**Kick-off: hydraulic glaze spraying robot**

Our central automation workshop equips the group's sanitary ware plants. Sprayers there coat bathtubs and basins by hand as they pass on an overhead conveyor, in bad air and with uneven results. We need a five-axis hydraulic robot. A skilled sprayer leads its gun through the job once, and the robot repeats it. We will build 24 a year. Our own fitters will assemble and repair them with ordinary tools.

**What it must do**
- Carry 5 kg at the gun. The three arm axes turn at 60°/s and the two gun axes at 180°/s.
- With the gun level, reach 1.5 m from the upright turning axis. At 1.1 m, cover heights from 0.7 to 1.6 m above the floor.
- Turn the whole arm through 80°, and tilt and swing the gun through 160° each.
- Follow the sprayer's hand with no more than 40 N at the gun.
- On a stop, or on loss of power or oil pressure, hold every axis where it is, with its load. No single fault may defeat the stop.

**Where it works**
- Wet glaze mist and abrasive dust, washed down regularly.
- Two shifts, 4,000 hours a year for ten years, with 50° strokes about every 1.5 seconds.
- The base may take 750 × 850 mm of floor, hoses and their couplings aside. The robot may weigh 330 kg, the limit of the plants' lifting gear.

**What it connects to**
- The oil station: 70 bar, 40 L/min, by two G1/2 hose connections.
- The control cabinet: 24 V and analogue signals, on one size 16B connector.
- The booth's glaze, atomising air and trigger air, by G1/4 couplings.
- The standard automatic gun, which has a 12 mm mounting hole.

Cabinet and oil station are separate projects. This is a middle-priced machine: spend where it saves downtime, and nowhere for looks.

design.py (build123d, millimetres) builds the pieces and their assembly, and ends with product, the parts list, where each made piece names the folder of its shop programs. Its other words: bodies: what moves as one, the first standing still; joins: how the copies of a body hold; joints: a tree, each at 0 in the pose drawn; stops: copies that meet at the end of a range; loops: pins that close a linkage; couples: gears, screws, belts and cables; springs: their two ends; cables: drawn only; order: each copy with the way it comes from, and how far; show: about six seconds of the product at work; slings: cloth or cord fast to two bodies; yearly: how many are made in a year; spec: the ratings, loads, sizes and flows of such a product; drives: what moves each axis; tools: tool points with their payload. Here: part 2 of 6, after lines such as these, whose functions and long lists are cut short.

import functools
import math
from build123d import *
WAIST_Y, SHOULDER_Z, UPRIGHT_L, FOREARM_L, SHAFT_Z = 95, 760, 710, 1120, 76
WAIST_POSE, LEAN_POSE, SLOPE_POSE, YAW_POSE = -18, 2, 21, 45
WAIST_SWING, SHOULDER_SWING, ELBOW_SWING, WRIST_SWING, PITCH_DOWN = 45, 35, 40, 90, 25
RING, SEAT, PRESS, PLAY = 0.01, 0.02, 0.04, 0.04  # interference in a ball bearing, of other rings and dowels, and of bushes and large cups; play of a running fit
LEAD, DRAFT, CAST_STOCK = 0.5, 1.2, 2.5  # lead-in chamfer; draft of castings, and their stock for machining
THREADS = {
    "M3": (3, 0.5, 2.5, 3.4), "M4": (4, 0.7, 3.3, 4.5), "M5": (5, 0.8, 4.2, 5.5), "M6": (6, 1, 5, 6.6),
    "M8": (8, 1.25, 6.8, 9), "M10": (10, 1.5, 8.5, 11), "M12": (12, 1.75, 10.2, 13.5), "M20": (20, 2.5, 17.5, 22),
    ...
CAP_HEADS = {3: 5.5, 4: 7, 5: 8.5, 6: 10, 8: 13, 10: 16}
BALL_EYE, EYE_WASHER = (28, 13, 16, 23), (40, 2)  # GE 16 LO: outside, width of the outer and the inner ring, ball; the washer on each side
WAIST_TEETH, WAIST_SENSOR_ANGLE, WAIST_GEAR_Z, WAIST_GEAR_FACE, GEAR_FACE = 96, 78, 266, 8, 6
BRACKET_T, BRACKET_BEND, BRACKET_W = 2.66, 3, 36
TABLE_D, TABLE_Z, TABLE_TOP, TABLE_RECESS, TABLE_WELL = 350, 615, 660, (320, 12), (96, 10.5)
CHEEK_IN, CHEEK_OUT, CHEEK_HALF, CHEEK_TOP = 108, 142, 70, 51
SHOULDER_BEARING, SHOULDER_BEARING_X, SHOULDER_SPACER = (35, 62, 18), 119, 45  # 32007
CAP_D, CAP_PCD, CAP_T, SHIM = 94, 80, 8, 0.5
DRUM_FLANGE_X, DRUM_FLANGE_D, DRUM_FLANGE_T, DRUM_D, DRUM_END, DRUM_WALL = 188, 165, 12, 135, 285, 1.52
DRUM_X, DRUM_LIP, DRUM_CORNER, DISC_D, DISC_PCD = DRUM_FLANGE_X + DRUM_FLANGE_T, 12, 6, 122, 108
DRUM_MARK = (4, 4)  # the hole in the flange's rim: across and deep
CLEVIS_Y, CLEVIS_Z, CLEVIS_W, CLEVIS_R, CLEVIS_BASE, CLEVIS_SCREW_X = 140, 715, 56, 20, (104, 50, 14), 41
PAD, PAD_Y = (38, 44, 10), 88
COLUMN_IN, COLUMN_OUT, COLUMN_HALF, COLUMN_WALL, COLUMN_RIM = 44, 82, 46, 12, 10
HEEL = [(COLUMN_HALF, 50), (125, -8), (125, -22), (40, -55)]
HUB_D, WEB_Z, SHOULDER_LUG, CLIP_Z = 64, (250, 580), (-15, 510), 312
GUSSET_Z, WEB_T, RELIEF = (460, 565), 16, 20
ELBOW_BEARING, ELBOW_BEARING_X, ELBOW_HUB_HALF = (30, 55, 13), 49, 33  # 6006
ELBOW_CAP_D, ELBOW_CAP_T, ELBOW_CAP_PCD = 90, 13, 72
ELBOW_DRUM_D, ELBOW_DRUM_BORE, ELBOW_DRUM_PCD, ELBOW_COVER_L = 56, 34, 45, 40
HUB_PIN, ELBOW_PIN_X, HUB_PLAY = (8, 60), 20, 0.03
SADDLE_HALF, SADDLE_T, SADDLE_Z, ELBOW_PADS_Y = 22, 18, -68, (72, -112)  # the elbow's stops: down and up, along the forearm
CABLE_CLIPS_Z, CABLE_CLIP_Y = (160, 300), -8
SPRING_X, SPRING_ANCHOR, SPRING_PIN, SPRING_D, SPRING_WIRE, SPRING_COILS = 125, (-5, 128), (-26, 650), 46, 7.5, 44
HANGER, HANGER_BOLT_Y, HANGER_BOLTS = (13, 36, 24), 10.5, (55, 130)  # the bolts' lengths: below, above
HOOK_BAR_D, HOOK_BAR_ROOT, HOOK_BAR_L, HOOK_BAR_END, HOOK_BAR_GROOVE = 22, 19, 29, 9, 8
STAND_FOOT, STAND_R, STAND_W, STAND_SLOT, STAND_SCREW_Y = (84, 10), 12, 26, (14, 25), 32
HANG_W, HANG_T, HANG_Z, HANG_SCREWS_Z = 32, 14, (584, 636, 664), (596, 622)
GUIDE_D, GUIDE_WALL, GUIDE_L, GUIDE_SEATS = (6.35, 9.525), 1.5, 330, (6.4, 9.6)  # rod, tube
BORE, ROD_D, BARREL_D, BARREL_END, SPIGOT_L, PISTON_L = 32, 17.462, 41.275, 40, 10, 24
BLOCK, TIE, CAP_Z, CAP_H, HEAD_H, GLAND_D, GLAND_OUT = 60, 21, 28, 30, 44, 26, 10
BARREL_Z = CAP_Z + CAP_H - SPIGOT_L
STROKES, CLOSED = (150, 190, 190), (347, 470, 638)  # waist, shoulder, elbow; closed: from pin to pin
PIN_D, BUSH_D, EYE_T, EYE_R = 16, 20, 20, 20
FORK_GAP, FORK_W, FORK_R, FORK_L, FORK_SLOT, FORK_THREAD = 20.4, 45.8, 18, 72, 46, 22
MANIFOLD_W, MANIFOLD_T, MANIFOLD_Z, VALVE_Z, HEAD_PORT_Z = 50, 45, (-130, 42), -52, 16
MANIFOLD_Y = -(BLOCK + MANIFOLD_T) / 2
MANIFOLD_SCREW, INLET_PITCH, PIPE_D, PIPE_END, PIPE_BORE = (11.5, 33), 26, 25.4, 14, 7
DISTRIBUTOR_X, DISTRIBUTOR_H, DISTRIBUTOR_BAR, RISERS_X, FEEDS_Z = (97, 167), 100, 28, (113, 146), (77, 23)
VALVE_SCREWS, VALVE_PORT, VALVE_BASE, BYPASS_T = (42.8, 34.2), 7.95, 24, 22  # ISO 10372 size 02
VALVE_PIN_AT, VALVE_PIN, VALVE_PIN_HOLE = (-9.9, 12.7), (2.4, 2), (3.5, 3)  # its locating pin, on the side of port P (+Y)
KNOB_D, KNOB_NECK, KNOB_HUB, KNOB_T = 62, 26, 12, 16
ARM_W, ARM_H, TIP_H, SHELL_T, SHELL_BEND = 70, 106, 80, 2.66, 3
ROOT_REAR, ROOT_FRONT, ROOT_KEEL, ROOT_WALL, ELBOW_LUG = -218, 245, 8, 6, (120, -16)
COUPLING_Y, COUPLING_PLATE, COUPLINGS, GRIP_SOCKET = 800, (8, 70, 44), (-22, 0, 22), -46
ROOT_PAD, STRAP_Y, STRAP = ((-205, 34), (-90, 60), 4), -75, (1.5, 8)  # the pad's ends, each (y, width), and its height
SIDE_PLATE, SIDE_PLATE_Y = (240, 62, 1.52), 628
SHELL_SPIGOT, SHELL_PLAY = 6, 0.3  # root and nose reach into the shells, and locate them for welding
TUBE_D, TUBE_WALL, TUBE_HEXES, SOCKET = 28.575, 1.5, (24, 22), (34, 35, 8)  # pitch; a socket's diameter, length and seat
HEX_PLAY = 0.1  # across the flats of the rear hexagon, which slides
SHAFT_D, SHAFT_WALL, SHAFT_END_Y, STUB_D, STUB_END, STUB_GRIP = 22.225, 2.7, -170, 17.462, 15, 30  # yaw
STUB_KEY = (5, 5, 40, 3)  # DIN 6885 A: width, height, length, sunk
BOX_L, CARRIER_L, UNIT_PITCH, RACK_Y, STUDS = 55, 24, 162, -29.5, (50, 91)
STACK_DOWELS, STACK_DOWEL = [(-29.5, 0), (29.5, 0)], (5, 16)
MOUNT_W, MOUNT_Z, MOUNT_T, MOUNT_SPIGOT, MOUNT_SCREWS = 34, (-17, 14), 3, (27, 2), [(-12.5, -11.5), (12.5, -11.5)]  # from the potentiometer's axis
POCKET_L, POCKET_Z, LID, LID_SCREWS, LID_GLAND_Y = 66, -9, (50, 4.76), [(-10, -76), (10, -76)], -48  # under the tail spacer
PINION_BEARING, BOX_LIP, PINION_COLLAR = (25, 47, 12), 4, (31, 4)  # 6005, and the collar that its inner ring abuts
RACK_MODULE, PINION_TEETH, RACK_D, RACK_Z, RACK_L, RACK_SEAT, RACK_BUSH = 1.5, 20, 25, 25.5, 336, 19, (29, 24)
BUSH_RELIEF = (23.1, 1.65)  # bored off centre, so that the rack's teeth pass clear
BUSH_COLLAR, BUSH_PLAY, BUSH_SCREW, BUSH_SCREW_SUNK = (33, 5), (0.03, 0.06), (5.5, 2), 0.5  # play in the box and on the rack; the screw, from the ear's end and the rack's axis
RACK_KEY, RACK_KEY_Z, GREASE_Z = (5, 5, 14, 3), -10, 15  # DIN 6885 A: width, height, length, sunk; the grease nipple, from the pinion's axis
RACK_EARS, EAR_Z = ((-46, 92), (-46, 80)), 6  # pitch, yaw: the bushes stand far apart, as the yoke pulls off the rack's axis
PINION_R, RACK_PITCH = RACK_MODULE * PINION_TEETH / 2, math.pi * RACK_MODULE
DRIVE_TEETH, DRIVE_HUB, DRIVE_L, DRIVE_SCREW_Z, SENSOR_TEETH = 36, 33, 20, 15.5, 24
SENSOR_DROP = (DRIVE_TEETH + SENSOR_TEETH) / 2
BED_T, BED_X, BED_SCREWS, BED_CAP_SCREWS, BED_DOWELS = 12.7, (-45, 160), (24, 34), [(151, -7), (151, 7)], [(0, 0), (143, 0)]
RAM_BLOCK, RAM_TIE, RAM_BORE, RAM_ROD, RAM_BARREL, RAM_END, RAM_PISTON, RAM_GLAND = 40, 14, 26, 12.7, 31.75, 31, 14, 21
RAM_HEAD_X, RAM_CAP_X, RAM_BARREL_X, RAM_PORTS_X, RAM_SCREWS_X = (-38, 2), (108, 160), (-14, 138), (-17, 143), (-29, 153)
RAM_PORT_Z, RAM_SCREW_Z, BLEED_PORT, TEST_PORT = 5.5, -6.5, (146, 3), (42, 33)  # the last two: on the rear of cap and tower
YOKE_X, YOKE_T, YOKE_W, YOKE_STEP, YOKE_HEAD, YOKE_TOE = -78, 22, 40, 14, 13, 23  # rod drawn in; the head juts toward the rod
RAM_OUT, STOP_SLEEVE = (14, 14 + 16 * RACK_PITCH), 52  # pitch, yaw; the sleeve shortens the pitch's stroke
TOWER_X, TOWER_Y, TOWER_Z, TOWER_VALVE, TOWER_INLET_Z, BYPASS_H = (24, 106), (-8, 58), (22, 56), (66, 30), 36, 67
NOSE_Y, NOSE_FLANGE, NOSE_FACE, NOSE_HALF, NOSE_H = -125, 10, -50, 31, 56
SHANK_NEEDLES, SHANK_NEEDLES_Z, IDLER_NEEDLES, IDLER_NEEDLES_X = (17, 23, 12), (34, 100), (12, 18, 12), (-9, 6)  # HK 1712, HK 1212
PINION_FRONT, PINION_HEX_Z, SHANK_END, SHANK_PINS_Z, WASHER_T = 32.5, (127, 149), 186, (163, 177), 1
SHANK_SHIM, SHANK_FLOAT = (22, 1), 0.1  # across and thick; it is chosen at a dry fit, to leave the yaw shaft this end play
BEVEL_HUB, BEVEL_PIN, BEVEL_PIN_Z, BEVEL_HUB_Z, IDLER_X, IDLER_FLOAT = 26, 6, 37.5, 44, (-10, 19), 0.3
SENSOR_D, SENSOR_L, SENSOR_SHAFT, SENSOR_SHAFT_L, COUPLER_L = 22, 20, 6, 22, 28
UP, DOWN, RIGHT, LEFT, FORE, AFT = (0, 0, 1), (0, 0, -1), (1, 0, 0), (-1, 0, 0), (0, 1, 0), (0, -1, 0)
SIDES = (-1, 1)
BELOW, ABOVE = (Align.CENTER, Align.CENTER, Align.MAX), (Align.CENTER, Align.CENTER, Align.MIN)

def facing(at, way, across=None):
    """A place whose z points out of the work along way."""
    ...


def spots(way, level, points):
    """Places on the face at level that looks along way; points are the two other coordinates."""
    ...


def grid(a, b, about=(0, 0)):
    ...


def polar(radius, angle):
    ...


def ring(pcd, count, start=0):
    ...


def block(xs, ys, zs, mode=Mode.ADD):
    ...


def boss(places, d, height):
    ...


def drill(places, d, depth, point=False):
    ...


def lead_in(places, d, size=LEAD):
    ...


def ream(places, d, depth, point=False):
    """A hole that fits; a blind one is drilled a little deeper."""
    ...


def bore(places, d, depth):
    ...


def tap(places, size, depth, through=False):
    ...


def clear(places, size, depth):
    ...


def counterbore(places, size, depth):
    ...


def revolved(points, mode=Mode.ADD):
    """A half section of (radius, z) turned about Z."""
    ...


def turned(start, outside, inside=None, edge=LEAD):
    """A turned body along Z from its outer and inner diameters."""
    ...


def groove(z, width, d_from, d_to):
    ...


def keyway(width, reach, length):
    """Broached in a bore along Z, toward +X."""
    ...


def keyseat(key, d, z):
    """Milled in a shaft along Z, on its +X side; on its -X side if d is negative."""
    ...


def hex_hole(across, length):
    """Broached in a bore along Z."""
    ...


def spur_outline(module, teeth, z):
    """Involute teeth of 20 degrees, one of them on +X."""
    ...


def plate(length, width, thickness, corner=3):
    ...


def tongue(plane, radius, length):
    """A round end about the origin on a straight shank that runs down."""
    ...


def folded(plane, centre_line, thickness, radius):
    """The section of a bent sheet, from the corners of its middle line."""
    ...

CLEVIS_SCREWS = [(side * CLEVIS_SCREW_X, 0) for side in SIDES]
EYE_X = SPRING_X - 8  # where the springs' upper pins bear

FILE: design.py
def make_foot_clevis():
    """The origin is the middle of the pin."""
    (length, width, thickness), base = CLEVIS_BASE, TABLE_TOP - CLEVIS_Z
    with BuildPart() as clevis:
        block((-length / 2, length / 2), (-width / 2, width / 2), (base, base + thickness))
        extrude(tongue(Plane.YZ, CLEVIS_R, -base), CLEVIS_W / 2, both=True)
        block((-FORK_GAP / 2, FORK_GAP / 2), (-width, width), (base + thickness, CLEVIS_R), Mode.SUBTRACT)
        bore(spots(RIGHT, CLEVIS_W / 2, [(0, 0)]), PIN_D, CLEVIS_W)
        clear(spots(DOWN, base, CLEVIS_SCREWS), "M10", thickness)
    return clevis.part


def make_stop_pad():
    with BuildPart() as pad:
        plate(*PAD)
    return pad.part


SHOULDER_SPIGOT = CHEEK_OUT - SHOULDER_BEARING_X - SHOULDER_BEARING[2] - SHIM  # the shims are chosen to preload the taper bearings
KEY_HOLE = Rot(0, 0, -45) * facing((CAP_D / 2 - 0.5, 0, 25), RIGHT)  # for the key of the coupling's screw
SHOULDER_SENSOR_X, LEAD_WAY, LEAD_HOLE = DRUM_X + BRACKET_T, polar(DISC_PCD / 2, 240), 12  # the hole passes the lead's plug


def make_shoulder_cap():
    with BuildPart() as cap:
        turned(-SHOULDER_SPIGOT, [(SHOULDER_BEARING[1] - 2 * PLAY, 0), (CAP_D, CAP_T)], [(56, -1), (0, CAP_T)], 0)
        chamfer([cap.edges().filter_by(GeomType.CIRCLE).group_by(Axis.Z)[k].sort_by(SortBy.RADIUS)[-1] for k in (0, -1)], LEAD)
        clear(spots(UP, CAP_T, ring(CAP_PCD, 4)), "M6", CAP_T)
    return cap.part


def make_sensor_housing():
    """The right bearing's cap, drawn out to the flange that carries the round cover."""
    flange, top = DRUM_FLANGE_X - CHEEK_OUT, DRUM_X - CHEEK_OUT
    lip = DRUM_D - 2 * DRUM_WALL - 0.4
    with BuildPart() as housing:
        turned(-SHOULDER_SPIGOT, [(SHOULDER_BEARING[1] - 2 * PLAY, 0), (CAP_D, flange), (DRUM_FLANGE_D, top), (lip, top + DRUM_LIP)], [(56, top), (DISC_D + 1, top + DRUM_LIP)])
        counterbore(spots(UP, top, ring(CAP_PCD, 4)), "M6", top)
        tap(spots(UP, top, ring(DISC_PCD, 3, 60)), "M4", DRUM_FLANGE_T, through=True)
        drill(spots(UP, top, [LEAD_WAY]), LEAD_HOLE, DRUM_FLANGE_T)
        drill(spots(FORE, DRUM_FLANGE_D / 2, [(0, (flange + top) / 2)]), *DRUM_MARK, point=True)  # the cover's rear screw is lined up on it
        tap([Rot(0, 0, a) * facing((lip / 2, 0, top + 6), RIGHT) for a in (90, 210, 330)], "M4", 5.5, through=True)
        drill([KEY_HOLE * Pos(0, 0, 0.5)], 10, 0.5)
        tap([KEY_HOLE], "G1/8", 9)
        drill([KEY_HOLE], 8.8, CAP_D / 2 - 25)
    return housing.part


def make_sensor_disc():
    with BuildPart() as disc:
        Cylinder(DISC_D / 2, BRACKET_T, align=ABOVE)
        clear(spots(UP, BRACKET_T, [(0, 0)]), "M10x0.75", BRACKET_T)
        clear(spots(UP, BRACKET_T, ring(DISC_PCD, 3, 60)), "M4", BRACKET_T)
        with Locations(LEAD_WAY):
            Cylinder(LEAD_HOLE / 2 + 4, BRACKET_T, align=ABOVE, mode=Mode.SUBTRACT)
    return disc.part


def make_sensor_cover():
    depth = DRUM_END - DRUM_X
    with BuildPart() as cover:
        Cylinder(DRUM_D / 2, depth, align=ABOVE)
        fillet(cover.edges().sort_by(Axis.Z)[-1], DRUM_CORNER)
        offset(amount=-DRUM_WALL, openings=cover.faces().sort_by(Axis.Z)[0])
        clear([Rot(0, 0, a) * facing((DRUM_D / 2, 0, 6), RIGHT) for a in (90, 210, 330)], "M4", 3)
    return cover.part


def make_shoulder_shaft():
    d, _, width = SHOULDER_BEARING
    end, coupler = SHOULDER_BEARING_X + width, SHOULDER_SENSOR_X - SENSOR_SHAFT_L + 10 - COUPLER_L
    with BuildPart() as shaft:
        turned(-end, [(d + SEAT, end), (20, coupler), (SENSOR_SHAFT, coupler + 12)])
        drill(spots(FORE, d, [(0, 0)]), HUB_PIN[0], 2 * d)
    return shaft.part


def spacer(bore_d, outside, length, edge=LEAD):
    with BuildPart() as sleeve:
        turned(0, [(outside, length)], [(bore_d + 0.1, length)], edge)
    return sleeve.part


def make_shoulder_spacer():
    return spacer(SHOULDER_BEARING[0], SHOULDER_SPACER, SHOULDER_BEARING_X - COLUMN_OUT)


# ---------------------------------------------------------------- upright, elbow and springs

COLUMN_MID = (COLUMN_IN + COLUMN_OUT) / 2
COLUMN_SEAT, COLUMN_SCREWS = COLUMN_HALF - 2, [(side * (COLUMN_MID - 3), CLIP_Z) for side in SIDES]
ELBOW_SHAFT_HALF, HANG_SCREWS = COLUMN_OUT + ELBOW_CAP_T - 1, [(SPRING_PIN[0], z) for z in HANG_SCREWS_Z]
ELBOW_SENSOR_X = ELBOW_SHAFT_HALF + COUPLER_L - 10 + SENSOR_SHAFT_L
ELBOW_SPIGOT = COLUMN_OUT - ELBOW_BEARING_X - ELBOW_BEARING[2] - SHIM
ELBOW_KEY_HOLES = [facing((0, side * ELBOW_DRUM_D / 2, z), (0, side, 0)) for side, z in zip(SIDES, (20, 34))]  # for the coupling's two screws
ROOT_LOW, ROOT_HIGH, ROOT_HOLE = SHAFT_Z - ARM_H / 2, SHAFT_Z + ARM_H / 2, 44
# Where the stop pads lie, from the elbow: the forearm's underside lands flat on one at each end of its range
ELBOW_PADS = [Rot(side * ELBOW_SWING - LEAN_POSE, 0, 0) * Pos(0, y, z - PAD[2]) for side, y, z in zip(SIDES, ELBOW_PADS_Y, (ROOT_KEEL, ROOT_LOW))]


def column_outline(plane):
    side = [(COLUMN_HALF, UPRIGHT_L), *HEEL]
    with BuildSketch(plane, mode=Mode.PRIVATE) as outline:
        with BuildLine():
            FilletPolyline(*side, *[(-y, z) for y, z in side[::-1]], radius=8)
            ThreePointArc((-COLUMN_HALF, UPRIGHT_L), (0, UPRIGHT_L + COLUMN_HALF), (COLUMN_HALF, UPRIGHT_L))
        make_face()
    return outline.sketch


def column_pockets(plane):
    half, lug_z = COLUMN_HALF - COLUMN_RIM, SHOULDER_LUG[1]
    side = [(half, lug_z - 24), (half, 45), (102, -4), (102, -20), (38, -44)]
    with BuildSketch(plane, mode=Mode.PRIVATE) as pockets:
        Polygon(*[(-y, z) for y, z in side], *side[::-1], align=None)
        with Locations((0, lug_z + 24)):
            Rectangle(2 * half, UPRIGHT_L + SADDLE_Z - lug_z - 24, align=(Align.CENTER, Align.MIN))
        fillet(pockets.vertices(), 6)
    return pockets.sketch


def saddle_outline(plane):
    """It carries the elbow's two stop pads; its origin is the elbow."""
    half, (down, up) = PAD[1] / 2, ELBOW_PADS
    on = lambda pad, y, z: tuple((pad * Pos(0, y, z)).position)[1:]
    with BuildSketch(plane, mode=Mode.PRIVATE) as outline:
        Polygon(on(down, half, -SADDLE_T), on(down, half, 0), on(down, -half, 0), on(up, half, 0), on(up, -half, 0), on(up, -half, -SADDLE_T),
                (-COLUMN_HALF, SADDLE_Z), (COLUMN_HALF - COLUMN_RIM, SADDLE_Z), align=None)
    return outline.sketch


def upright_casting(stock=0):
    """Two channel columns, joined by the hub, the front web with its gusseted lug, and the saddle."""
    with BuildPart() as casting:
        for side in SIDES:
            inside = Plane((side * COLUMN_IN, 0, 0), (0, side, 0), (side, 0, 0))
            extrude(column_outline(inside), COLUMN_OUT + stock - COLUMN_IN, dir=inside.z_dir, taper=DRAFT)
            extrude(column_pockets(inside), COLUMN_OUT - COLUMN_IN - COLUMN_WALL, dir=inside.z_dir, taper=2 * DRAFT, mode=Mode.SUBTRACT)
            fillet(casting.edges().filter_by(lambda edge: abs(edge.center().X - side * (COLUMN_OUT - COLUMN_WALL)) < 0.01), 3)
        boss(spots(RIGHT, -COLUMN_OUT, [(0, 0)]), HUB_D, 2 * COLUMN_OUT)
        block((-COLUMN_IN, COLUMN_IN), (COLUMN_HALF - WEB_T, COLUMN_HALF), WEB_Z)
        with BuildSketch(Plane.YZ):
            with Locations(SHOULDER_LUG):
                Circle(EYE_R)
            Polygon(*[(COLUMN_HALF - WEB_T, z) for z in GUSSET_Z], *[Vector(SHOULDER_LUG) + Vector(polar(EYE_R, a)) for a in (120, 240)], align=None)
        extrude(amount=EYE_T / 2 - 1, both=True)
        extrude(saddle_outline(Plane.YZ.shift_origin((0, 0, UPRIGHT_L))), SADDLE_HALF, both=True)
        block((-COLUMN_IN, COLUMN_IN), (COLUMN_RIM - COLUMN_HALF, COLUMN_HALF - COLUMN_RIM), (UPRIGHT_L + SADDLE_Z, UPRIGHT_L - COLUMN_HALF))
    return casting.part


def make_upright():
    """Each pair of seats is bored in line from one side, behind a relief."""
    with BuildPart() as upright:
        add(upright_casting())
        for way, x in ((LEFT, -COLUMN_OUT), (RIGHT, COLUMN_OUT)):
            for z, d in ((0, SHOULDER_BEARING[0]), (UPRIGHT_L, ELBOW_BEARING[1])):
                drill(spots(way, x, [(0, z)]), d + 0.5, RELIEF)
                lead_in(spots(way, x, [(0, z)]), d + 0.5)
            tap(spots(way, x, HANG_SCREWS), "M8", COLUMN_WALL, through=True)
            tap(spots(way, x, [(y, UPRIGHT_L + z) for y, z in ring(ELBOW_CAP_PCD, 4, 45)]), "M5", 12)
            drill(spots(way, x, [SHOULDER_LUG]), KNOB_NECK + 3, COLUMN_OUT - COLUMN_IN)
        ream(spots(LEFT, RELIEF - COLUMN_OUT, [(0, 0)]), SHOULDER_BEARING[0] + SEAT + HUB_PLAY, 2 * (COLUMN_OUT - RELIEF))
        ream(spots(LEFT, RELIEF - COLUMN_OUT, [(0, UPRIGHT_L)]), ELBOW_BEARING[1] - SEAT, 2 * (COLUMN_OUT - RELIEF))
        ream(spots(LEFT, -EYE_T / 2, [SHOULDER_LUG]), BUSH_D, EYE_T)
        drill(spots(AFT, -HUB_D / 2, [(0, 0)]), HUB_PIN[0], HUB_D)
        clear(spots(RIGHT, COLUMN_OUT, [(CABLE_CLIP_Y, z) for z in CABLE_CLIPS_Z]), "M5", COLUMN_WALL)
        for side in SIDES:  # milled flats
            with BuildSketch(Plane.YZ.offset(side * COLUMN_MID)):
                with Locations((-COLUMN_SEAT - 15, CLIP_Z)):
                    RectangleRounded(30, 32, 10)
            extrude(amount=(COLUMN_OUT - COLUMN_IN) / 2, both=True, mode=Mode.SUBTRACT)
        tap(spots(AFT, -COLUMN_SEAT, COLUMN_SCREWS), "M6", COLUMN_RIM + 1, through=True)
    return upright.part


def make_elbow_cap():
    with BuildPart() as cap:
        turned(-ELBOW_SPIGOT, [(ELBOW_BEARING[1] + 0.5 - 2 * PLAY, 0), (ELBOW_CAP_D, ELBOW_CAP_T)], [(48, 0), (0, ELBOW_CAP_T)], 0)
        chamfer([cap.edges().filter_by(GeomType.CIRCLE).group_by(Axis.Z)[k].sort_by(SortBy.RADIUS)[-1] for k in (0, -1)], LEAD)
        counterbore(spots(UP, ELBOW_CAP_T, ring(ELBOW_CAP_PCD, 4, 45)), "M5", ELBOW_CAP_T)
    return cap.part


def make_elbow_sensor_housing():
    """The right bearing's cap, drawn out round the coupling; its end wall carries the potentiometer."""
    top = ELBOW_SENSOR_X - COLUMN_OUT
    with BuildPart() as housing:
        turned(-ELBOW_SPIGOT, [(ELBOW_BEARING[1] + 0.5 - 2 * PLAY, 0), (ELBOW_CAP_D, ELBOW_CAP_T), (ELBOW_DRUM_D, top)])
        for d, floor in ((48, 0), (ELBOW_DRUM_BORE, top - 3)):
            drill(spots(DOWN, -ELBOW_SPIGOT, [(0, 0)]), d, ELBOW_SPIGOT + floor)
        clear(spots(UP, top, [(0, 0)]), "M10x0.75", 3)
        counterbore(spots(UP, ELBOW_CAP_T, ring(ELBOW_CAP_PCD, 4, 45)), "M5", ELBOW_CAP_T)
        tap(spots(UP, top, ring(ELBOW_DRUM_PCD, 2)), "M4", 12)
        tap(ELBOW_KEY_HOLES, "G1/8", (ELBOW_DRUM_D - ELBOW_DRUM_BORE) / 2 + 5, through=True)
    return housing.part


def make_elbow_sensor_cover():
    with BuildPart() as cover:
        turned(0, [(ELBOW_DRUM_D, ELBOW_COVER_L)])
        drill(spots(DOWN, 0, [(0, 0)]), ELBOW_DRUM_BORE, ELBOW_COVER_L - 8)
        tap(spots(UP, ELBOW_COVER_L, [(0, 0)]), "M16x1.5", 8, through=True)
        counterbore(spots(UP, ELBOW_COVER_L, ring(ELBOW_DRUM_PCD, 2)), "M4", ELBOW_COVER_L)
    return cover.part


def make_elbow_shaft():
    d, _, width = ELBOW_BEARING
    with BuildPart() as shaft:
        turned(-ELBOW_BEARING_X - width - 2, [(d + RING, ELBOW_SHAFT_HALF), (SENSOR_SHAFT, ELBOW_SHAFT_HALF + 12)])
        drill(spots(FORE, d, [(0, ELBOW_PIN_X)]), HUB_PIN[0], 2 * d)
    return shaft.part


def make_elbow_spacer():
    return spacer(ELBOW_BEARING[0], 38, ELBOW_BEARING_X - ELBOW_HUB_HALF)


def make_spring_post():
    """The origin is the middle of the lower pin, whose head lies on +X."""
    (foot_l, foot_t), (gap, deep), base = STAND_FOOT, STAND_SLOT, CHEEK_TOP - SPRING_ANCHOR[1]
    with BuildPart() as post:
        with BuildSketch(Plane.YZ) as outline:
            add(tongue(Plane.XY, STAND_R, -base))
            with Locations((0, base)):
                Rectangle(foot_l, foot_t, align=(Align.CENTER, Align.MIN))
            fillet([v for v in outline.vertices().group_by(Axis.Y)[1] if abs(v.X) < foot_l / 2], 10)
        extrude(amount=STAND_W / 2, both=True)
        block((-gap / 2, gap / 2), (-STAND_R, STAND_R), (-deep, STAND_R), Mode.SUBTRACT)
        drill(spots(RIGHT, STAND_W / 2, [(0, 0)]), 12.1, (STAND_W - gap) / 2)
        tap(spots(LEFT, -STAND_W / 2, [(0, 0)]), "M10", (STAND_W - gap) / 2, through=True)
        clear(spots(DOWN, base, [(0, side * STAND_SCREW_Y) for side in SIDES]), "M8", foot_t)
    return post.part


def make_spring_bracket():
    """It lies on the column's outside, z = 0; its X is the upright's z."""
    (low, step, high), top = HANG_Z, EYE_X - COLUMN_OUT
    with BuildPart() as bracket:
        block((low, high), (-HANG_W / 2, HANG_W / 2), (0, HANG_T))
        block((step, high), (-HANG_W / 2, HANG_W / 2), (HANG_T, top))
        counterbore(spots(UP, HANG_T, [(z, 0) for z in HANG_SCREWS_Z]), "M8", HANG_T)
        tap(spots(UP, top, [(SPRING_PIN[1], 0)]), "M10", 19)
    return bracket.part


COIL_BORE, HOOK_SEAT = SPRING_D - 2 * SPRING_WIRE, (SPRING_WIRE + HOOK_BAR_ROOT) / 2  # from a hook's crown to its saddle's axis
HANGER_BOLT_SPOTS = [(0, side * HANGER_BOLT_Y) for side in SIDES]


def make_spring_hanger():
    """It swings on a pin through its origin; +Z points to the spring."""
    thick, wide, high = HANGER
    with BuildPart() as hanger:
        with BuildSketch(Plane.YZ):
            RectangleRounded(wide, high, 2)
        extrude(amount=thick / 2, both=True)
        ream(spots(RIGHT, thick / 2, [(0, 0)]), 12 + PLAY / 2, thick)
        drill(spots(DOWN, -high / 2, HANGER_BOLT_SPOTS), 6.4, high)
    return hanger.part


def hook_saddle(seat):
    """A grooved barrel nut, tapered to pass the coil's bore; +X points down that bore."""
    with BuildPart() as saddle:
        half = [(0, HOOK_BAR_L / 2), (HOOK_BAR_END / 2, HOOK_BAR_L / 2), (HOOK_BAR_D / 2, HANGER_BOLT_Y)]
        revolved(half + [(r, -z) for r, z in half[::-1]])
        groove(0, HOOK_BAR_GROOVE, HOOK_BAR_ROOT, HOOK_BAR_D)
        tap(spots(LEFT, -HOOK_BAR_D / 2, HANGER_BOLT_SPOTS), "M6", HOOK_BAR_D, through=True)
        drill(spots(RIGHT, HOOK_BAR_D / 2, [(0, 0)]), seat, HOOK_BAR_D / 2, point=True)
    return saddle.part


def make_spring_saddle():
    return hook_saddle(GUIDE_SEATS[0])


def make_spring_adjuster():
    return hook_saddle(GUIDE_SEATS[1])


def make_guide_tube():
    with BuildPart() as tube:
        turned(0, [(GUIDE_D[1], GUIDE_L)], [(GUIDE_D[1] - 2 * GUIDE_WALL, GUIDE_L)], 0)
    return tube.part


def make_guide_rod():
    with BuildPart() as rod:
        Cylinder(GUIDE_D[0] / 2, GUIDE_L, align=ABOVE)
    return rod.part


def make_balance_spring():
    with BuildPart() as spring:
        turned(0, [(SPRING_D, SPRING_L)], [(COIL_BORE, SPRING_L)], 0)
    return spring.part


# ---------------------------------------------------------------- main cylinders, along Z from the foot pin

TIES = grid(2 * TIE, 2 * TIE)
HEAD_Z = [BARREL_Z + stroke + PISTON_L - SPIGOT_L for stroke in STROKES]
ROD_L = [closed - BARREL_Z - PISTON_L - FORK_L + FORK_THREAD for closed in CLOSED]
MANIFOLD_SCREWS = [(side * MANIFOLD_SCREW[0], MANIFOLD_SCREW[1]) for side in SIDES]
DISTRIBUTOR_SCREWS = [(MANIFOLD_Y + side * 14, MANIFOLD_Z[0] + 18) for side in SIDES]
MANIFOLD_BACK, CAP_PORT_Z, ROD_THREAD = -BLOCK / 2 - MANIFOLD_T, CAP_Z + 9, 34
GLAND_Z, GLAND_SEAL, GLAND_GROOVES, GLAND_WIPER, CAP_FEED_Y = 21, 28.5, (34, 42), 51, -9
WIPER_W, WIPER_WALL = 3.15, 2.4


def valve_face(place):
    """ISO 10372 size 02: four screw holes, and the hole for the pin that keeps the valve's port P on the pressure side."""
    tap([place * Pos(x, y, 0) for x, y in grid(*VALVE_SCREWS)], "M4", 11)
    drill([place * Pos(*VALVE_PIN_AT, 0)], *VALVE_PIN_HOLE, point=True)


def cylinder_cap(seat, thickness):
    top = CAP_Z + CAP_H
    with BuildPart() as cap:
        block((-BLOCK / 2, BLOCK / 2), (MANIFOLD_BACK, BLOCK / 2), (CAP_Z, top))
        extrude(tongue(Plane((0, 0, 0), AFT, RIGHT), EYE_R, CAP_Z), thickness / 2, both=True)
        bore(spots(RIGHT, thickness / 2, [(0, 0)]), seat, thickness)
        for y, d in ((0, BARREL_END), (MANIFOLD_Y, PIPE_END)):
            bore(spots(UP, top, [(0, y)]), d, SPIGOT_L)
        drill(spots(UP, top - SPIGOT_L, [(0, CAP_FEED_Y), (0, MANIFOLD_Y)]), 7, top - SPIGOT_L - CAP_PORT_Z, point=True)
        tap(spots(UP, top, TIES), "M8", CAP_H, through=True)
        gallery = spots(AFT, MANIFOLD_BACK, [(0, CAP_PORT_Z)])
        tap(gallery, "G1/8", 9)
        drill(gallery, 8.8, CAP_FEED_Y + 4 - MANIFOLD_BACK, point=True)
    return cap.part


def make_cylinder_cap():
    return cylinder_cap(BUSH_D, EYE_T)


def make_waist_cap():
    """Its eye takes a spherical plain bearing."""
    return cylinder_cap(BALL_EYE[0] - SEAT, BALL_EYE[1])


def make_cylinder_head():
    with BuildPart() as head:
        block((-BLOCK / 2, BLOCK / 2), (-BLOCK / 2, BLOCK / 2), (0, HEAD_H))
        mouth = spots(DOWN, 0, [(0, 0)])
        bore(mouth, BARREL_END, SPIGOT_L)
        drill(mouth, 29, GLAND_Z + 3)
        ream(mouth, GLAND_D, HEAD_H)
        lead_in(spots(DOWN, GLAND_Z + 3, [(0, 0)]), GLAND_D, 0.3)
        clear(spots(DOWN, 0, TIES), "M8", HEAD_H)
        port = spots(AFT, -BLOCK / 2, [(0, HEAD_PORT_Z)])
        drill(port, 6.5, BLOCK / 2 - 10)
        drill(port, 12, 1.6)  # O-ring 8 x 2
        tap(spots(AFT, -BLOCK / 2, MANIFOLD_SCREWS), "M6", 12)
    return head.part


def barrel(bore_d, outside, end, length, spigots, cord):
    """A drawn tube with a ground bore; each end is turned down, and has an O-ring."""
    with BuildPart() as tube:
        turned(0, [(end - PLAY, spigots[0]), (outside, length - spigots[1]), (end - PLAY, length)], [(bore_d, length)])
        for z in (5, length - 5):
            groove(z, GROOVE_W[cord], end - 1.6 * cord, outside + 1)
    return tube.part


GROOVE_W = {1.5: 2.15, 2: 2.65, 2.5: 3.15}


def make_short_barrel():
    return barrel(BORE, BARREL_D, BARREL_END, STROKES[0] + PISTON_L, (SPIGOT_L + 1,) * 2, 2)


def make_barrel():
    return barrel(BORE, BARREL_D, BARREL_END, STROKES[1] + PISTON_L, (SPIGOT_L + 1,) * 2, 2)


def make_gland():
    top = HEAD_H + GLAND_OUT
    with BuildPart() as gland:
        turned(GLAND_Z, [(28.8, GLAND_Z + 3), (GLAND_D + PRESS, top)], [(17.5, top)], 0.3)
        groove(GLAND_SEAL, GROOVE_W[1.5], GLAND_D - 2.4, GLAND_D + 1)
        for z in GLAND_GROOVES:
            groove(z, GROOVE_W[2.5], 16, ROD_D + 4.2)
        groove(GLAND_WIPER, WIPER_W, 16, ROD_D + 2 * WIPER_WALL)
    return gland.part


def piston(bore_d, length, size, cord):
    """It hangs below z = 0, the rod's shoulder."""
    with BuildPart() as body:
        turned(-length, [(bore_d - 1.5 * PLAY, 0)])
        groove(-length / 2, GROOVE_W[cord], bore_d - 1.7 * cord, bore_d + 1)
        tap(spots(UP, 0, [(0, 0)]), size, length, through=True)
    return body.part


def make_piston():
    return piston(BORE, PISTON_L, "M12", 2.5)


def piston_rod(length):
    with BuildPart() as rod:
        turned(2 - PISTON_L, [(12, -4), (9.4, 0), (ROD_D, length - ROD_THREAD - 4), (11.6, length - ROD_THREAD), (14, length)], edge=1)
    return rod.part


def make_waist_rod():
    return piston_rod(ROD_L[0])


def make_shoulder_rod():
    return piston_rod(ROD_L[1])


def make_elbow_rod():
    return piston_rod(ROD_L[2])


def make_fork():
    with BuildPart() as fork:
        extrude(tongue(Plane.YZ, FORK_R, FORK_L), FORK_W / 2, both=True)
        block((-FORK_GAP / 2, FORK_GAP / 2), (-FORK_R, FORK_R), (-FORK_SLOT, FORK_R), Mode.SUBTRACT)
        bore(spots(RIGHT, FORK_W / 2, [(0, 0)]), PIN_D, FORK_W)
        tap(spots(DOWN, -FORK_L, [(0, 0)]), "M14x1.5", FORK_L - FORK_SLOT, through=True)
    return fork.part


def pipe_length(k):
    return HEAD_Z[k] + MANIFOLD_Z[0] - CAP_Z - CAP_H


def transfer_pipe(length):
    with BuildPart() as pipe:
        turned(1 - SPIGOT_L, [(PIPE_END - PLAY, 0), (PIPE_D, length), (PIPE_END - PLAY, length + SPIGOT_L - 1)], [(PIPE_BORE, length + SPIGOT_L - 1)])
        for z in (-5, length + 5):
            groove(z, GROOVE_W[1.5], PIPE_END - 2.4, PIPE_END + 1)
    return pipe.part


def make_short_pipe():
    return transfer_pipe(pipe_length(0))


def make_transfer_pipe():
    return transfer_pipe(pipe_length(1))


def valve_place(side):
    return facing((side * MANIFOLD_W / 2, MANIFOLD_Y, VALVE_Z), (side, 0, 0), UP)


def manifold(side):
    """Z counts from the cylinder's head. One gallery leads up to the head, the other down to the pipe."""
    low, high = MANIFOLD_Z
    way, x = (side, 0, 0), side * MANIFOLD_W / 2
    with BuildPart() as body:
        block((-x, x), (MANIFOLD_BACK, -BLOCK / 2), MANIFOLD_Z)
        top, bottom = spots(UP, high, [(0, MANIFOLD_Y)]), spots(DOWN, low, [(0, MANIFOLD_Y)])
        tap(top, "G1/4", 11)
        drill(top, 11.8, high - VALVE_Z - 9, point=True)
        bore(bottom, PIPE_END, SPIGOT_L)
        drill(bottom, 11.8, VALVE_Z - low - 9, point=True)
        drill(spots(FORE, -BLOCK / 2, [(0, HEAD_PORT_Z)]), 6.5, MANIFOLD_T / 2)
        drill(spots(way, x, [(MANIFOLD_Y, VALVE_Z + s * VALVE_PORT) for s in SIDES]), 4.8, MANIFOLD_W / 2, point=True)
        for s in SIDES:  # on either hand, pressure comes in at +X and return leaves at -X
            drill(spots(way, x, [(MANIFOLD_Y + s * VALVE_PORT, VALVE_Z)]), 4.8, (MANIFOLD_W + s * INLET_PITCH) / 2 - 1, point=True)
            inlet = spots(AFT, MANIFOLD_BACK, [(-s * side * INLET_PITCH / 2, VALVE_Z)])
            tap(inlet, "G1/8", 10)
            drill(inlet, 6.5, MANIFOLD_T / 2 + s * VALVE_PORT, point=True)
        valve_face(valve_place(side))
        clear(spots(AFT, MANIFOLD_BACK, MANIFOLD_SCREWS), "M6", MANIFOLD_T)
        if side > 0:
            clear(spots(LEFT, -x, DISTRIBUTOR_SCREWS), "M6", MANIFOLD_W)
    return body.part


def make_right_manifold():
    return manifold(1)


def make_left_manifold():
    return manifold(-1)


DISTRIBUTOR_PORTS = [(x, MANIFOLD_Y + side * 9, MANIFOLD_Z[0] + z) for x, side, z in zip(RISERS_X, (1, -1), FEEDS_Z)]  # pressure, return


def make_distributor():
    """It hangs on the shoulder's manifold, and shares the oil among shoulder, elbow and wrist."""
    (x0, x1), low, ys = DISTRIBUTOR_X, MANIFOLD_Z[0], (MANIFOLD_BACK, -BLOCK / 2)
    with BuildPart() as body:
        with BuildSketch(Plane.XZ.offset(BLOCK / 2)) as outline:
            Polygon((MANIFOLD_W / 2, low), (x1, low), (x1, low + DISTRIBUTOR_H), (x0, low + DISTRIBUTOR_H), (x0, low + DISTRIBUTOR_BAR), (MANIFOLD_W / 2, low + DISTRIBUTOR_BAR), align=None)
            fillet(outline.vertices().sort_by_distance((x0, low + DISTRIBUTOR_BAR, 0))[0], 10)
        extrude(amount=MANIFOLD_T)
        tap(spots(LEFT, MANIFOLD_W / 2, DISTRIBUTOR_SCREWS), "M6", 14)
        for x, y, z in DISTRIBUTOR_PORTS:
            riser, feed, branch = spots(UP, low + DISTRIBUTOR_H, [(x, y)]), spots(RIGHT, x1, [(y, z)]), spots(AFT, ys[0], [(x, z)])
            tap(riser, "G1/4", 12)
            drill(riser, 11.8, low + DISTRIBUTOR_H - z + 6, point=True)
            tap(feed, "G1/4", 12)
            drill(feed, 9, x1 - x)
            tap(branch, "G1/8", 10, through=True)
            drill(branch, 8.8, y - ys[0])
    return body.part


def make_clevis_pin():
    with BuildPart() as pin:
        turned(-FORK_W - 5, [(PIN_D - PLAY, 0), (22, 4)])
        groove(-FORK_W - 0.95, 1.5, 12, PIN_D + 1)  # DIN 6799 12
    return pin.part


FOOT_COLLAR, TOP_COLLAR, COLLAR_D, TOP_HEAD, DRAW_THREAD = 68, 49, 23.812, 18, 14


def knob_neck(collar):
    return [(COLLAR_D, collar), (7.8, collar + 3.15), (10, collar + 18)]


def make_foot_pin():
    """A pin with a long neck for a knob at one end, and a thread for a knurled nut at the other."""
    with BuildPart() as pin:
        turned(-CLEVIS_W - 12, [(10, -CLEVIS_W - 3.15), (7.8, -CLEVIS_W), (PIN_D - PLAY, 0), *knob_neck(FOOT_COLLAR)], edge=1)
    return pin.part


def make_top_pin():
    """The knob's draw screw holds it in. It is drawn by its head, away from the knob and into the right column's hole, so it clears both springs."""
    with BuildPart() as pin:
        turned(-FORK_W - 0.2 - TOP_HEAD, [(COLLAR_D, -FORK_W - 0.2), (PIN_D - PLAY, 0)], edge=1)
        tap(spots(UP, 0, [(0, 0)]), "M10", DRAW_THREAD + 3)
    return pin.part


def make_draw_screw():
    with BuildPart() as screw:
        turned(-DRAW_THREAD, [(10, -3.15), (7.8, 0), *knob_neck(TOP_COLLAR)], edge=1)
    return screw.part


# ---------------------------------------------------------------- forearm

SHELL_L = FOREARM_L + NOSE_Y - ROOT_FRONT


def shell_spigot(y, height):
    """The outline that fits inside the two shells."""
    inset = 2 * (SHELL_T + SHELL_PLAY)
    with BuildSketch(Plane.XZ.offset(-y), mode=Mode.PRIVATE) as outline:
        RectangleRounded(ARM_W - inset, height - inset, SHELL_BEND)
    return outline.sketch


def root_room(stock=0):
    """The cored inside; it opens to the shells in front, and by a round hole at the rear."""
    rear, low, high, keel = ROOT_REAR + 22, ROOT_LOW + ROOT_WALL, ROOT_HIGH - ROOT_WALL, ROOT_KEEL + ROOT_WALL + 1
    front = ROOT_FRONT + SHELL_SPIGOT + stock + 2
    with BuildPart() as room:
        with BuildSketch(Plane.YZ) as outline:
            Polygon((rear, low), (-50, low), (-30, low + 6), (30, low + 6), (60, keel), (ROOT_FRONT - 40, keel),
                    (ROOT_FRONT - 10, low), (front, low), (front, high), (rear, high), align=None)
            fillet(outline.vertices().group_by(Axis.X)[0], 5)
        extrude(amount=ARM_W / 2 - ROOT_WALL, both=True, taper=DRAFT)
        fillet(room.edges().group_by(Axis.X)[0] + room.edges().group_by(Axis.X)[-1], 3)
        boss(spots(FORE, ROOT_REAR - stock, [(0, SHAFT_Z)]), ROOT_HOLE, stock + 24)
    return room.part

def root_body():
    """The casting's outside: a tapered pad on the box, the elbow's hub and the cylinder's lug; its ends are machined."""
    (lug_y, lug_z), rear, front = ELBOW_LUG, ROOT_REAR - CAST_STOCK, ROOT_FRONT + SHELL_SPIGOT + CAST_STOCK
    (y0, w0), (y1, w1), height = ROOT_PAD
    with BuildPart() as body:
        with BuildSketch(Plane.YZ):
            Polygon((y0, ROOT_HIGH - height), (y1, ROOT_HIGH - height), (y1, ROOT_HIGH + height), (y0, ROOT_HIGH + height), align=None)
        extrude(amount=ARM_W / 2, both=True, taper=DRAFT)
        with BuildSketch():
            Polygon((-w0 / 2, y0), (w0 / 2, y0), (w1 / 2, y1), (-w1 / 2, y1), align=None)
        extrude(amount=2 * ARM_H, mode=Mode.INTERSECT)
        with BuildSketch(Plane.YZ):
            Polygon((rear, ROOT_LOW), (-90, ROOT_LOW), (-40, ROOT_KEEL), (front, ROOT_KEEL), (front, ROOT_HIGH), (rear, ROOT_HIGH), align=None)
        extrude(amount=ARM_W / 2, both=True, taper=DRAFT)
        with BuildSketch(Plane.YZ):
            Circle(HUB_D / 2 - 2)
        extrude(amount=ARM_W / 2, both=True, taper=DRAFT)
        extrude(tongue(Plane((0, lug_y, lug_z), AFT, RIGHT), EYE_R, ROOT_KEEL - lug_z + 2), EYE_T / 2 - 1, both=True, taper=DRAFT)
    return body.part


def make_forearm_root():
    """Its rear face and the dowels for the wrist drives are finished after welding, in line with the nose's bore."""
    with BuildPart() as root:
        add(root_body())
        block((-ARM_W, ARM_W), (ROOT_REAR, ROOT_FRONT), (-ARM_H, 2 * ARM_H), Mode.INTERSECT)
        extrude(Pos(0, 0, SHAFT_Z) * shell_spigot(ROOT_FRONT, ARM_H), SHELL_SPIGOT, dir=FORE)
        add(root_room(), mode=Mode.SUBTRACT)
        for side in SIDES:  # seats of the spacers
            drill(spots((side, 0, 0), side * ARM_W / 2, [(0, 0)]), 42, ARM_W / 2 - ELBOW_HUB_HALF)
        bore(spots(RIGHT, ELBOW_HUB_HALF, [(0, 0)]), ELBOW_BEARING[0] + RING + HUB_PLAY, 2 * ELBOW_HUB_HALF)
        ream(spots(RIGHT, EYE_T / 2, [ELBOW_LUG]), BUSH_D, EYE_T)
        drill(spots(AFT, -HUB_D / 2, [(ELBOW_PIN_X, 0)]), HUB_PIN[0], HUB_D)
        stack_dowels(AFT, ROOT_REAR, SEAT, SHAFT_Z)
        tap(spots(AFT, ROOT_REAR, grid(*STUDS, (0, SHAFT_Z))), "M8", 15)
    return root.part


def shell_section(y, height):
    x, z = ARM_W / 2 - SHELL_T / 2, height / 2 - SHELL_T / 2
    return folded(Plane.XZ.offset(-y), [(0, z), (x, z), (x, -z), (0, -z)], SHELL_T, SHELL_BEND)


def make_forearm_shell():
    """A tapered channel; two are welded edge to edge."""
    with BuildPart() as shell:
        loft([shell_section(0, ARM_H), shell_section(SHELL_L, TIP_H)], ruled=True)
    return shell.part


def make_side_plate():
    with BuildPart() as cover:
        plate(*SIDE_PLATE)
    return cover.part


def make_coupling_plate():
    """It takes the gun's three lines, and the socket for the teaching grip."""
    thickness, length, height = COUPLING_PLATE
    with BuildPart() as bracket:
        block((GRIP_SOCKET - 14, length / 2), (0, height), (0, thickness))
        tap(spots(UP, thickness, [(x, height - 15) for x in COUPLINGS]), "G1/4", thickness, through=True)
        tap(spots(UP, thickness, [(GRIP_SOCKET, height - 15)]), "M16x1.5", thickness, through=True)
    return bracket.part


# Both wrist shafts are located at the wrist only; at the tail they slide in their drives. Z runs back from the crossing of the wrist's axes.
SOCKETS_Z = (PINION_HEX_Z[0] + 0.5, FOREARM_L - ROOT_REAR - 4)  # their mouths
TUBE_Z = (SOCKETS_Z[0] + SOCKET[1] - SOCKET[2], SOCKETS_Z[1] - SOCKET[1] + SOCKET[2])
SHAFT_ENDS_Z, YAW_BOX_Z = (PINION_HEX_Z[1] + SHANK_FLOAT + SHANK_SHIM[1], FOREARM_L - SHAFT_END_Y), FOREARM_L - ROOT_REAR + UNIT_PITCH
STUB_KEY_Z = YAW_BOX_Z + 32


def make_torque_tube():
    with BuildPart() as tube:
        turned(TUBE_Z[0], [(TUBE_D, TUBE_Z[1])], [(TUBE_D - 2 * TUBE_WALL, TUBE_Z[1])], 0)
    return tube.part


def tube_socket(across, play=0):
    """It is welded on the torque tube's end; z = 0 is its mouth."""
    d, length, seat = SOCKET
    with BuildPart() as socket:
        turned(0, [(d, length)], [(across - 0.5, length - seat), (TUBE_D + 0.1, length)])
        hex_hole(across + play, length)
    return socket.part


def make_front_socket():
    return tube_socket(TUBE_HEXES[0], PLAY)


def make_rear_socket():
    return tube_socket(TUBE_HEXES[1])


def make_yaw_shaft():
    front, rear = SHAFT_ENDS_Z
    with BuildPart() as shaft:
        turned(front, [(SHAFT_D, rear)], [(SHAFT_D - 2 * SHAFT_WALL, rear)], 0)
        ream(spots(DOWN, front, [(0, 0)]), SHANK_NEEDLES[0] + 0.03, SHANK_END - front + 2)
        drill(spots(FORE, SHAFT_D, [(0, z) for z in SHANK_PINS_Z]), BEVEL_PIN, 2 * SHAFT_D)
    return shaft.part


def make_yaw_stub():
    """It is welded into the yaw shaft, runs through the pitch drive, and slides on its key in the yaw pinion."""
    weld = SHAFT_ENDS_Z[1]
    with BuildPart() as stub:
        turned(weld - STUB_GRIP, [(SHAFT_D - 2 * SHAFT_WALL - 0.1, weld + 3), (STUB_D, YAW_BOX_Z), (STUB_END - 2 * PLAY, STUB_KEY_Z + STUB_KEY[2] / 2 + 10)])
        keyseat(STUB_KEY, STUB_END, STUB_KEY_Z)
    return stub.part


# ---------------------------------------------------------------- wrist drives

RAM_TIES = grid(2 * RAM_TIE, 2 * RAM_TIE)
RAM_ROD_L = RAM_BARREL_X[1] - RAM_PISTON - YOKE_X
RAM_GLAND_X, RAM_GLAND_SEAL, RAM_WIPER, PINION_FACE = (-52, -20), -28, -49, 19
TOWER_BAR = (RAM_HEAD_X[0] + 2, RAM_CAP_X[1])
TOWER_SCREWS = [(x, RAM_SCREW_Z) for x in RAM_SCREWS_X]
TOWER_GALLERY = (TOWER_VALVE[1] + 6, 10)
TOWER_INLETS = [(TOWER_VALVE[1] + side * 10, TOWER_INLET_Z) for side in SIDES]
RACK_GAP = RAM_OUT[0] - YOKE_X + YOKE_STEP  # from the yoke to one gap between teeth
RACK_TEETH, RACK_LINE = (-5, 28), PINION_R - RACK_Z  # the gaps, counted from that one; the pitch line
RACK_FLAT = [RACK_GAP + (k + side / 2) * RACK_PITCH for k, side in zip(RACK_TEETH, SIDES)]


SPACER_L, PINION_END, STUB_WAY = UNIT_PITCH - BOX_L - CARRIER_L, BOX_L + DRIVE_L, 18
PITCH_SPIGOT, YAW_KEY_REACH = (24, -26, -2), STUB_END / 2 + STUB_KEY[1] - STUB_KEY[3] + 0.3  # the hexagon's corners, and its ends


def stack_dowels(way, level, fit, z=0):
    """Two dowels locate each block of the tail on the next."""
    d, length = STACK_DOWEL
    ream(spots(way, level, [(x, z) for x, _ in STACK_DOWELS]), d + fit, length / 2 + (fit > 0), point=True)


def bush_screws(side, ears):
    inset, off_axis = BUSH_SCREW
    return spots(FORE, 0, [(x - end * inset, side * (RACK_Z + off_axis)) for end, x in zip(SIDES, ears)])


def grease_hole(side):
    return facing((ARM_W / 2, RACK_Y, -side * GREASE_Z), RIGHT)


def gear_box(side, ears):
    """The rack runs under the pinion (side -1) or over it. One bore, made from one end, seats both its bushes."""
    with BuildPart() as box:
        with BuildSketch(Plane.XZ) as outline:
            Rectangle(ARM_W, ARM_H)
            with Locations((sum(ears) / 2, side * (ARM_H / 2 + EAR_Z) / 2)):
                Rectangle(ears[1] - ears[0], ARM_H / 2 - EAR_Z)
            fillet([v for v in outline.vertices() if abs(v.X) < ARM_W / 2 + 0.1 and abs(v.Y) < ARM_H / 2 - 0.1], 10)
        extrude(amount=BOX_L)
        clear(spots(FORE, 0, grid(*STUDS)), "M8", BOX_L)
        stack_dowels(FORE, 0, -SEAT)
        stack_dowels(AFT, -BOX_L, -SEAT)
        bore(spots(AFT, -BOX_L, [(0, 0)]), PINION_BEARING[1] - SEAT, BOX_L - BOX_LIP)
        drill(spots(AFT, -BOX_L, [(0, 0)]), 41, BOX_L)
        bore(spots(RIGHT, ears[1], [(RACK_Y, side * RACK_Z)]), RACK_BUSH[0], ears[1] - ears[0])
        lead_in(spots(LEFT, ears[0], [(RACK_Y, side * RACK_Z)]), RACK_BUSH[0])
        drill(bush_screws(side, ears), CAP_HEADS[4] + 0.5, BUSH_SCREW_SUNK)
        tap(bush_screws(side, ears), "M4", 2 - RACK_Y - RACK_BUSH[0] / 2, through=True)
        tap([grease_hole(side)], "M6", 8)
        drill([grease_hole(side)], THREADS["M6"][2], ARM_W / 2 - 14, point=True)
        tap(spots(UP, ARM_H / 2, grid(*BED_SCREWS, (0, RACK_Y))), "M6", 12)
        ream(spots(UP, ARM_H / 2, [(0, RACK_Y)]), 6 - SEAT, 9, point=True)
    return box.part


def make_pitch_gear_box():
    return gear_box(-1, RACK_EARS[0])


def make_yaw_gear_box():
    return gear_box(1, RACK_EARS[1])


def make_rack_bush():
    """The rack bears on its round flanks only; its teeth, toward -X, run in the relief. It slides into the box as far as its collar, z = 0, and is bonded,
    so its bore keeps its size. A screw's tip enters the cross hole only when the relief faces the teeth."""
    (outside, length), (collar_d, collar), (relief, off_centre), (inset, off_axis) = RACK_BUSH, BUSH_COLLAR, BUSH_RELIEF, BUSH_SCREW
    with BuildPart() as bush:
        turned(-collar, [(collar_d, 0), (outside - BUSH_PLAY[0], length)], [(RACK_D - PLAY + BUSH_PLAY[1], length)], 0.3)
        drill(spots(FORE, outside / 2, [(off_axis, inset)]), 4.1, outside)
        drill(spots(UP, length, [(-off_centre, 0)]), relief, length + collar)
    return bush.part


def make_sensor_carrier():
    """It holds the rear bearing in; the potentiometer plugs into it from behind, with its gear."""
    with BuildPart() as carrier:
        block((-ARM_W / 2, ARM_W / 2), (-CARRIER_L, 0), (-ARM_H / 2, ARM_H / 2))
        clear(spots(FORE, 0, grid(*STUDS)), "M8", CARRIER_L)
        ream(spots(FORE, 0, STACK_DOWELS), STACK_DOWEL[0] + SEAT, CARRIER_L)
        drill(spots(FORE, 0, [(0, 0)]), 41, CARRIER_L - 3)
        drill(spots(FORE, 0, [(0, 0)]), STUB_WAY + 1, CARRIER_L)
        bore(spots(AFT, -CARRIER_L, [(0, -SENSOR_DROP)]), MOUNT_SPIGOT[0], CARRIER_L)
        tap(spots(AFT, -CARRIER_L, [(x, z - SENSOR_DROP) for x, z in MOUNT_SCREWS]), "M3", 7)
    return carrier.part


def make_sensor_mount():
    """The potentiometer lies on z = 0; the spigot sets its gear's centre distance."""
    d, length = MOUNT_SPIGOT
    with BuildPart() as mount:
        block((-MOUNT_W / 2, MOUNT_W / 2), [-z for z in MOUNT_Z], (0, MOUNT_T))
        boss([Pos(0, 0, MOUNT_T)], d - PLAY, length)
        ream(spots(UP, MOUNT_T + length, [(0, 0)]), 10 + SEAT, MOUNT_T + length)
        clear(spots(UP, MOUNT_T, [(x, -z) for x, z in MOUNT_SCREWS]), "M3", MOUNT_T)
    return mount.part


def make_tail_spacer():
    """The pitch potentiometer comes out through its pocket."""
    with BuildPart() as spacer_block:
        block((-ARM_W / 2, ARM_W / 2), (-SPACER_L, 0), (-ARM_H / 2, ARM_H / 2))
        with BuildSketch(Plane.XY.offset(-ARM_H / 2)):
            RectangleRounded(MOUNT_W + 1, 2 * POCKET_L, 10)
        extrude(amount=ARM_H / 2 + POCKET_Z, mode=Mode.SUBTRACT)
        for way, y, fit in ((FORE, 0, -SEAT), (AFT, -SPACER_L, SEAT)):
            drill(spots(way, y, grid(*STUDS)), THREADS["M8"][3], SPACER_L / 2, point=True)
            stack_dowels(way, y, fit)
        drill(spots(AFT, -SPACER_L, [(0, 0)]), 22, SPACER_L)
        tap(spots(DOWN, -ARM_H / 2, LID_SCREWS), "M4", 10)
    return spacer_block.part


def make_spacer_lid():
    width, thickness = LID
    with BuildPart() as lid:
        with BuildSketch():
            with Locations((0, -SPACER_L / 2)):
                RectangleRounded(width, SPACER_L, 3)
        extrude(amount=thickness)
        clear(spots(UP, thickness, LID_SCREWS), "M4", thickness)
        tap(spots(UP, thickness, [(0, LID_GLAND_Y)]), "M16x1.5", thickness, through=True)
    return lid.part


def pinion_body(start, nose=()):
    """Z runs back from the front of its box."""
    d, _, width = PINION_BEARING
    turned(start, [*nose, (d + RING, PINION_END)])
    extrude(spur_outline(RACK_MODULE, PINION_TEETH, BOX_LIP + width + PINION_COLLAR[1]), PINION_FACE)


def make_pinion_collar():
    """It lies against the side of the teeth, where a shoulder would be in the hob's way, and gives the 6005 its abutment of 28.2 or more."""
    return spacer(PINION_BEARING[0], *PINION_COLLAR, 0.3)


def make_pitch_pinion():
    """The torque tube slides on its hexagon."""
    corners, start, end = PITCH_SPIGOT
    with BuildPart() as gear:
        pinion_body(start, [(corners, BOX_LIP)])
        with BuildSketch(Plane.XY.offset(start)):
            Circle(corners)
            RegularPolygon((TUBE_HEXES[1] - HEX_PLAY) / 2, 6, major_radius=False, mode=Mode.SUBTRACT)
        extrude(amount=end - start, mode=Mode.SUBTRACT)
        drill(spots(UP, PINION_END, [(0, 0)]), STUB_WAY, PINION_END - start)
    return gear.part


def make_yaw_pinion():
    with BuildPart() as gear:
        pinion_body(BOX_LIP)
        bore(spots(DOWN, BOX_LIP, [(0, 0)]), STUB_END, PINION_END - BOX_LIP)
        keyway(STUB_KEY[0], YAW_KEY_REACH, PINION_END)
    return gear.part


def make_drive_gear():
    """Z runs back from the bearing, which it holds against the pinion's collar."""
    with BuildPart() as gear:
        turned(0, [(31, 2 + MOUNT_T), (DRIVE_HUB, DRIVE_L)], edge=0)
        extrude(spur_outline(1, DRIVE_TEETH, 2 + MOUNT_T), GEAR_FACE)
        bore(spots(DOWN, 0, [(0, 0)]), PINION_BEARING[0] + RING + SEAT, DRIVE_L)
        tap(spots(FORE, DRIVE_HUB / 2, [(0, DRIVE_SCREW_Z)]), "M5", DRIVE_HUB, through=True)
    return gear.part
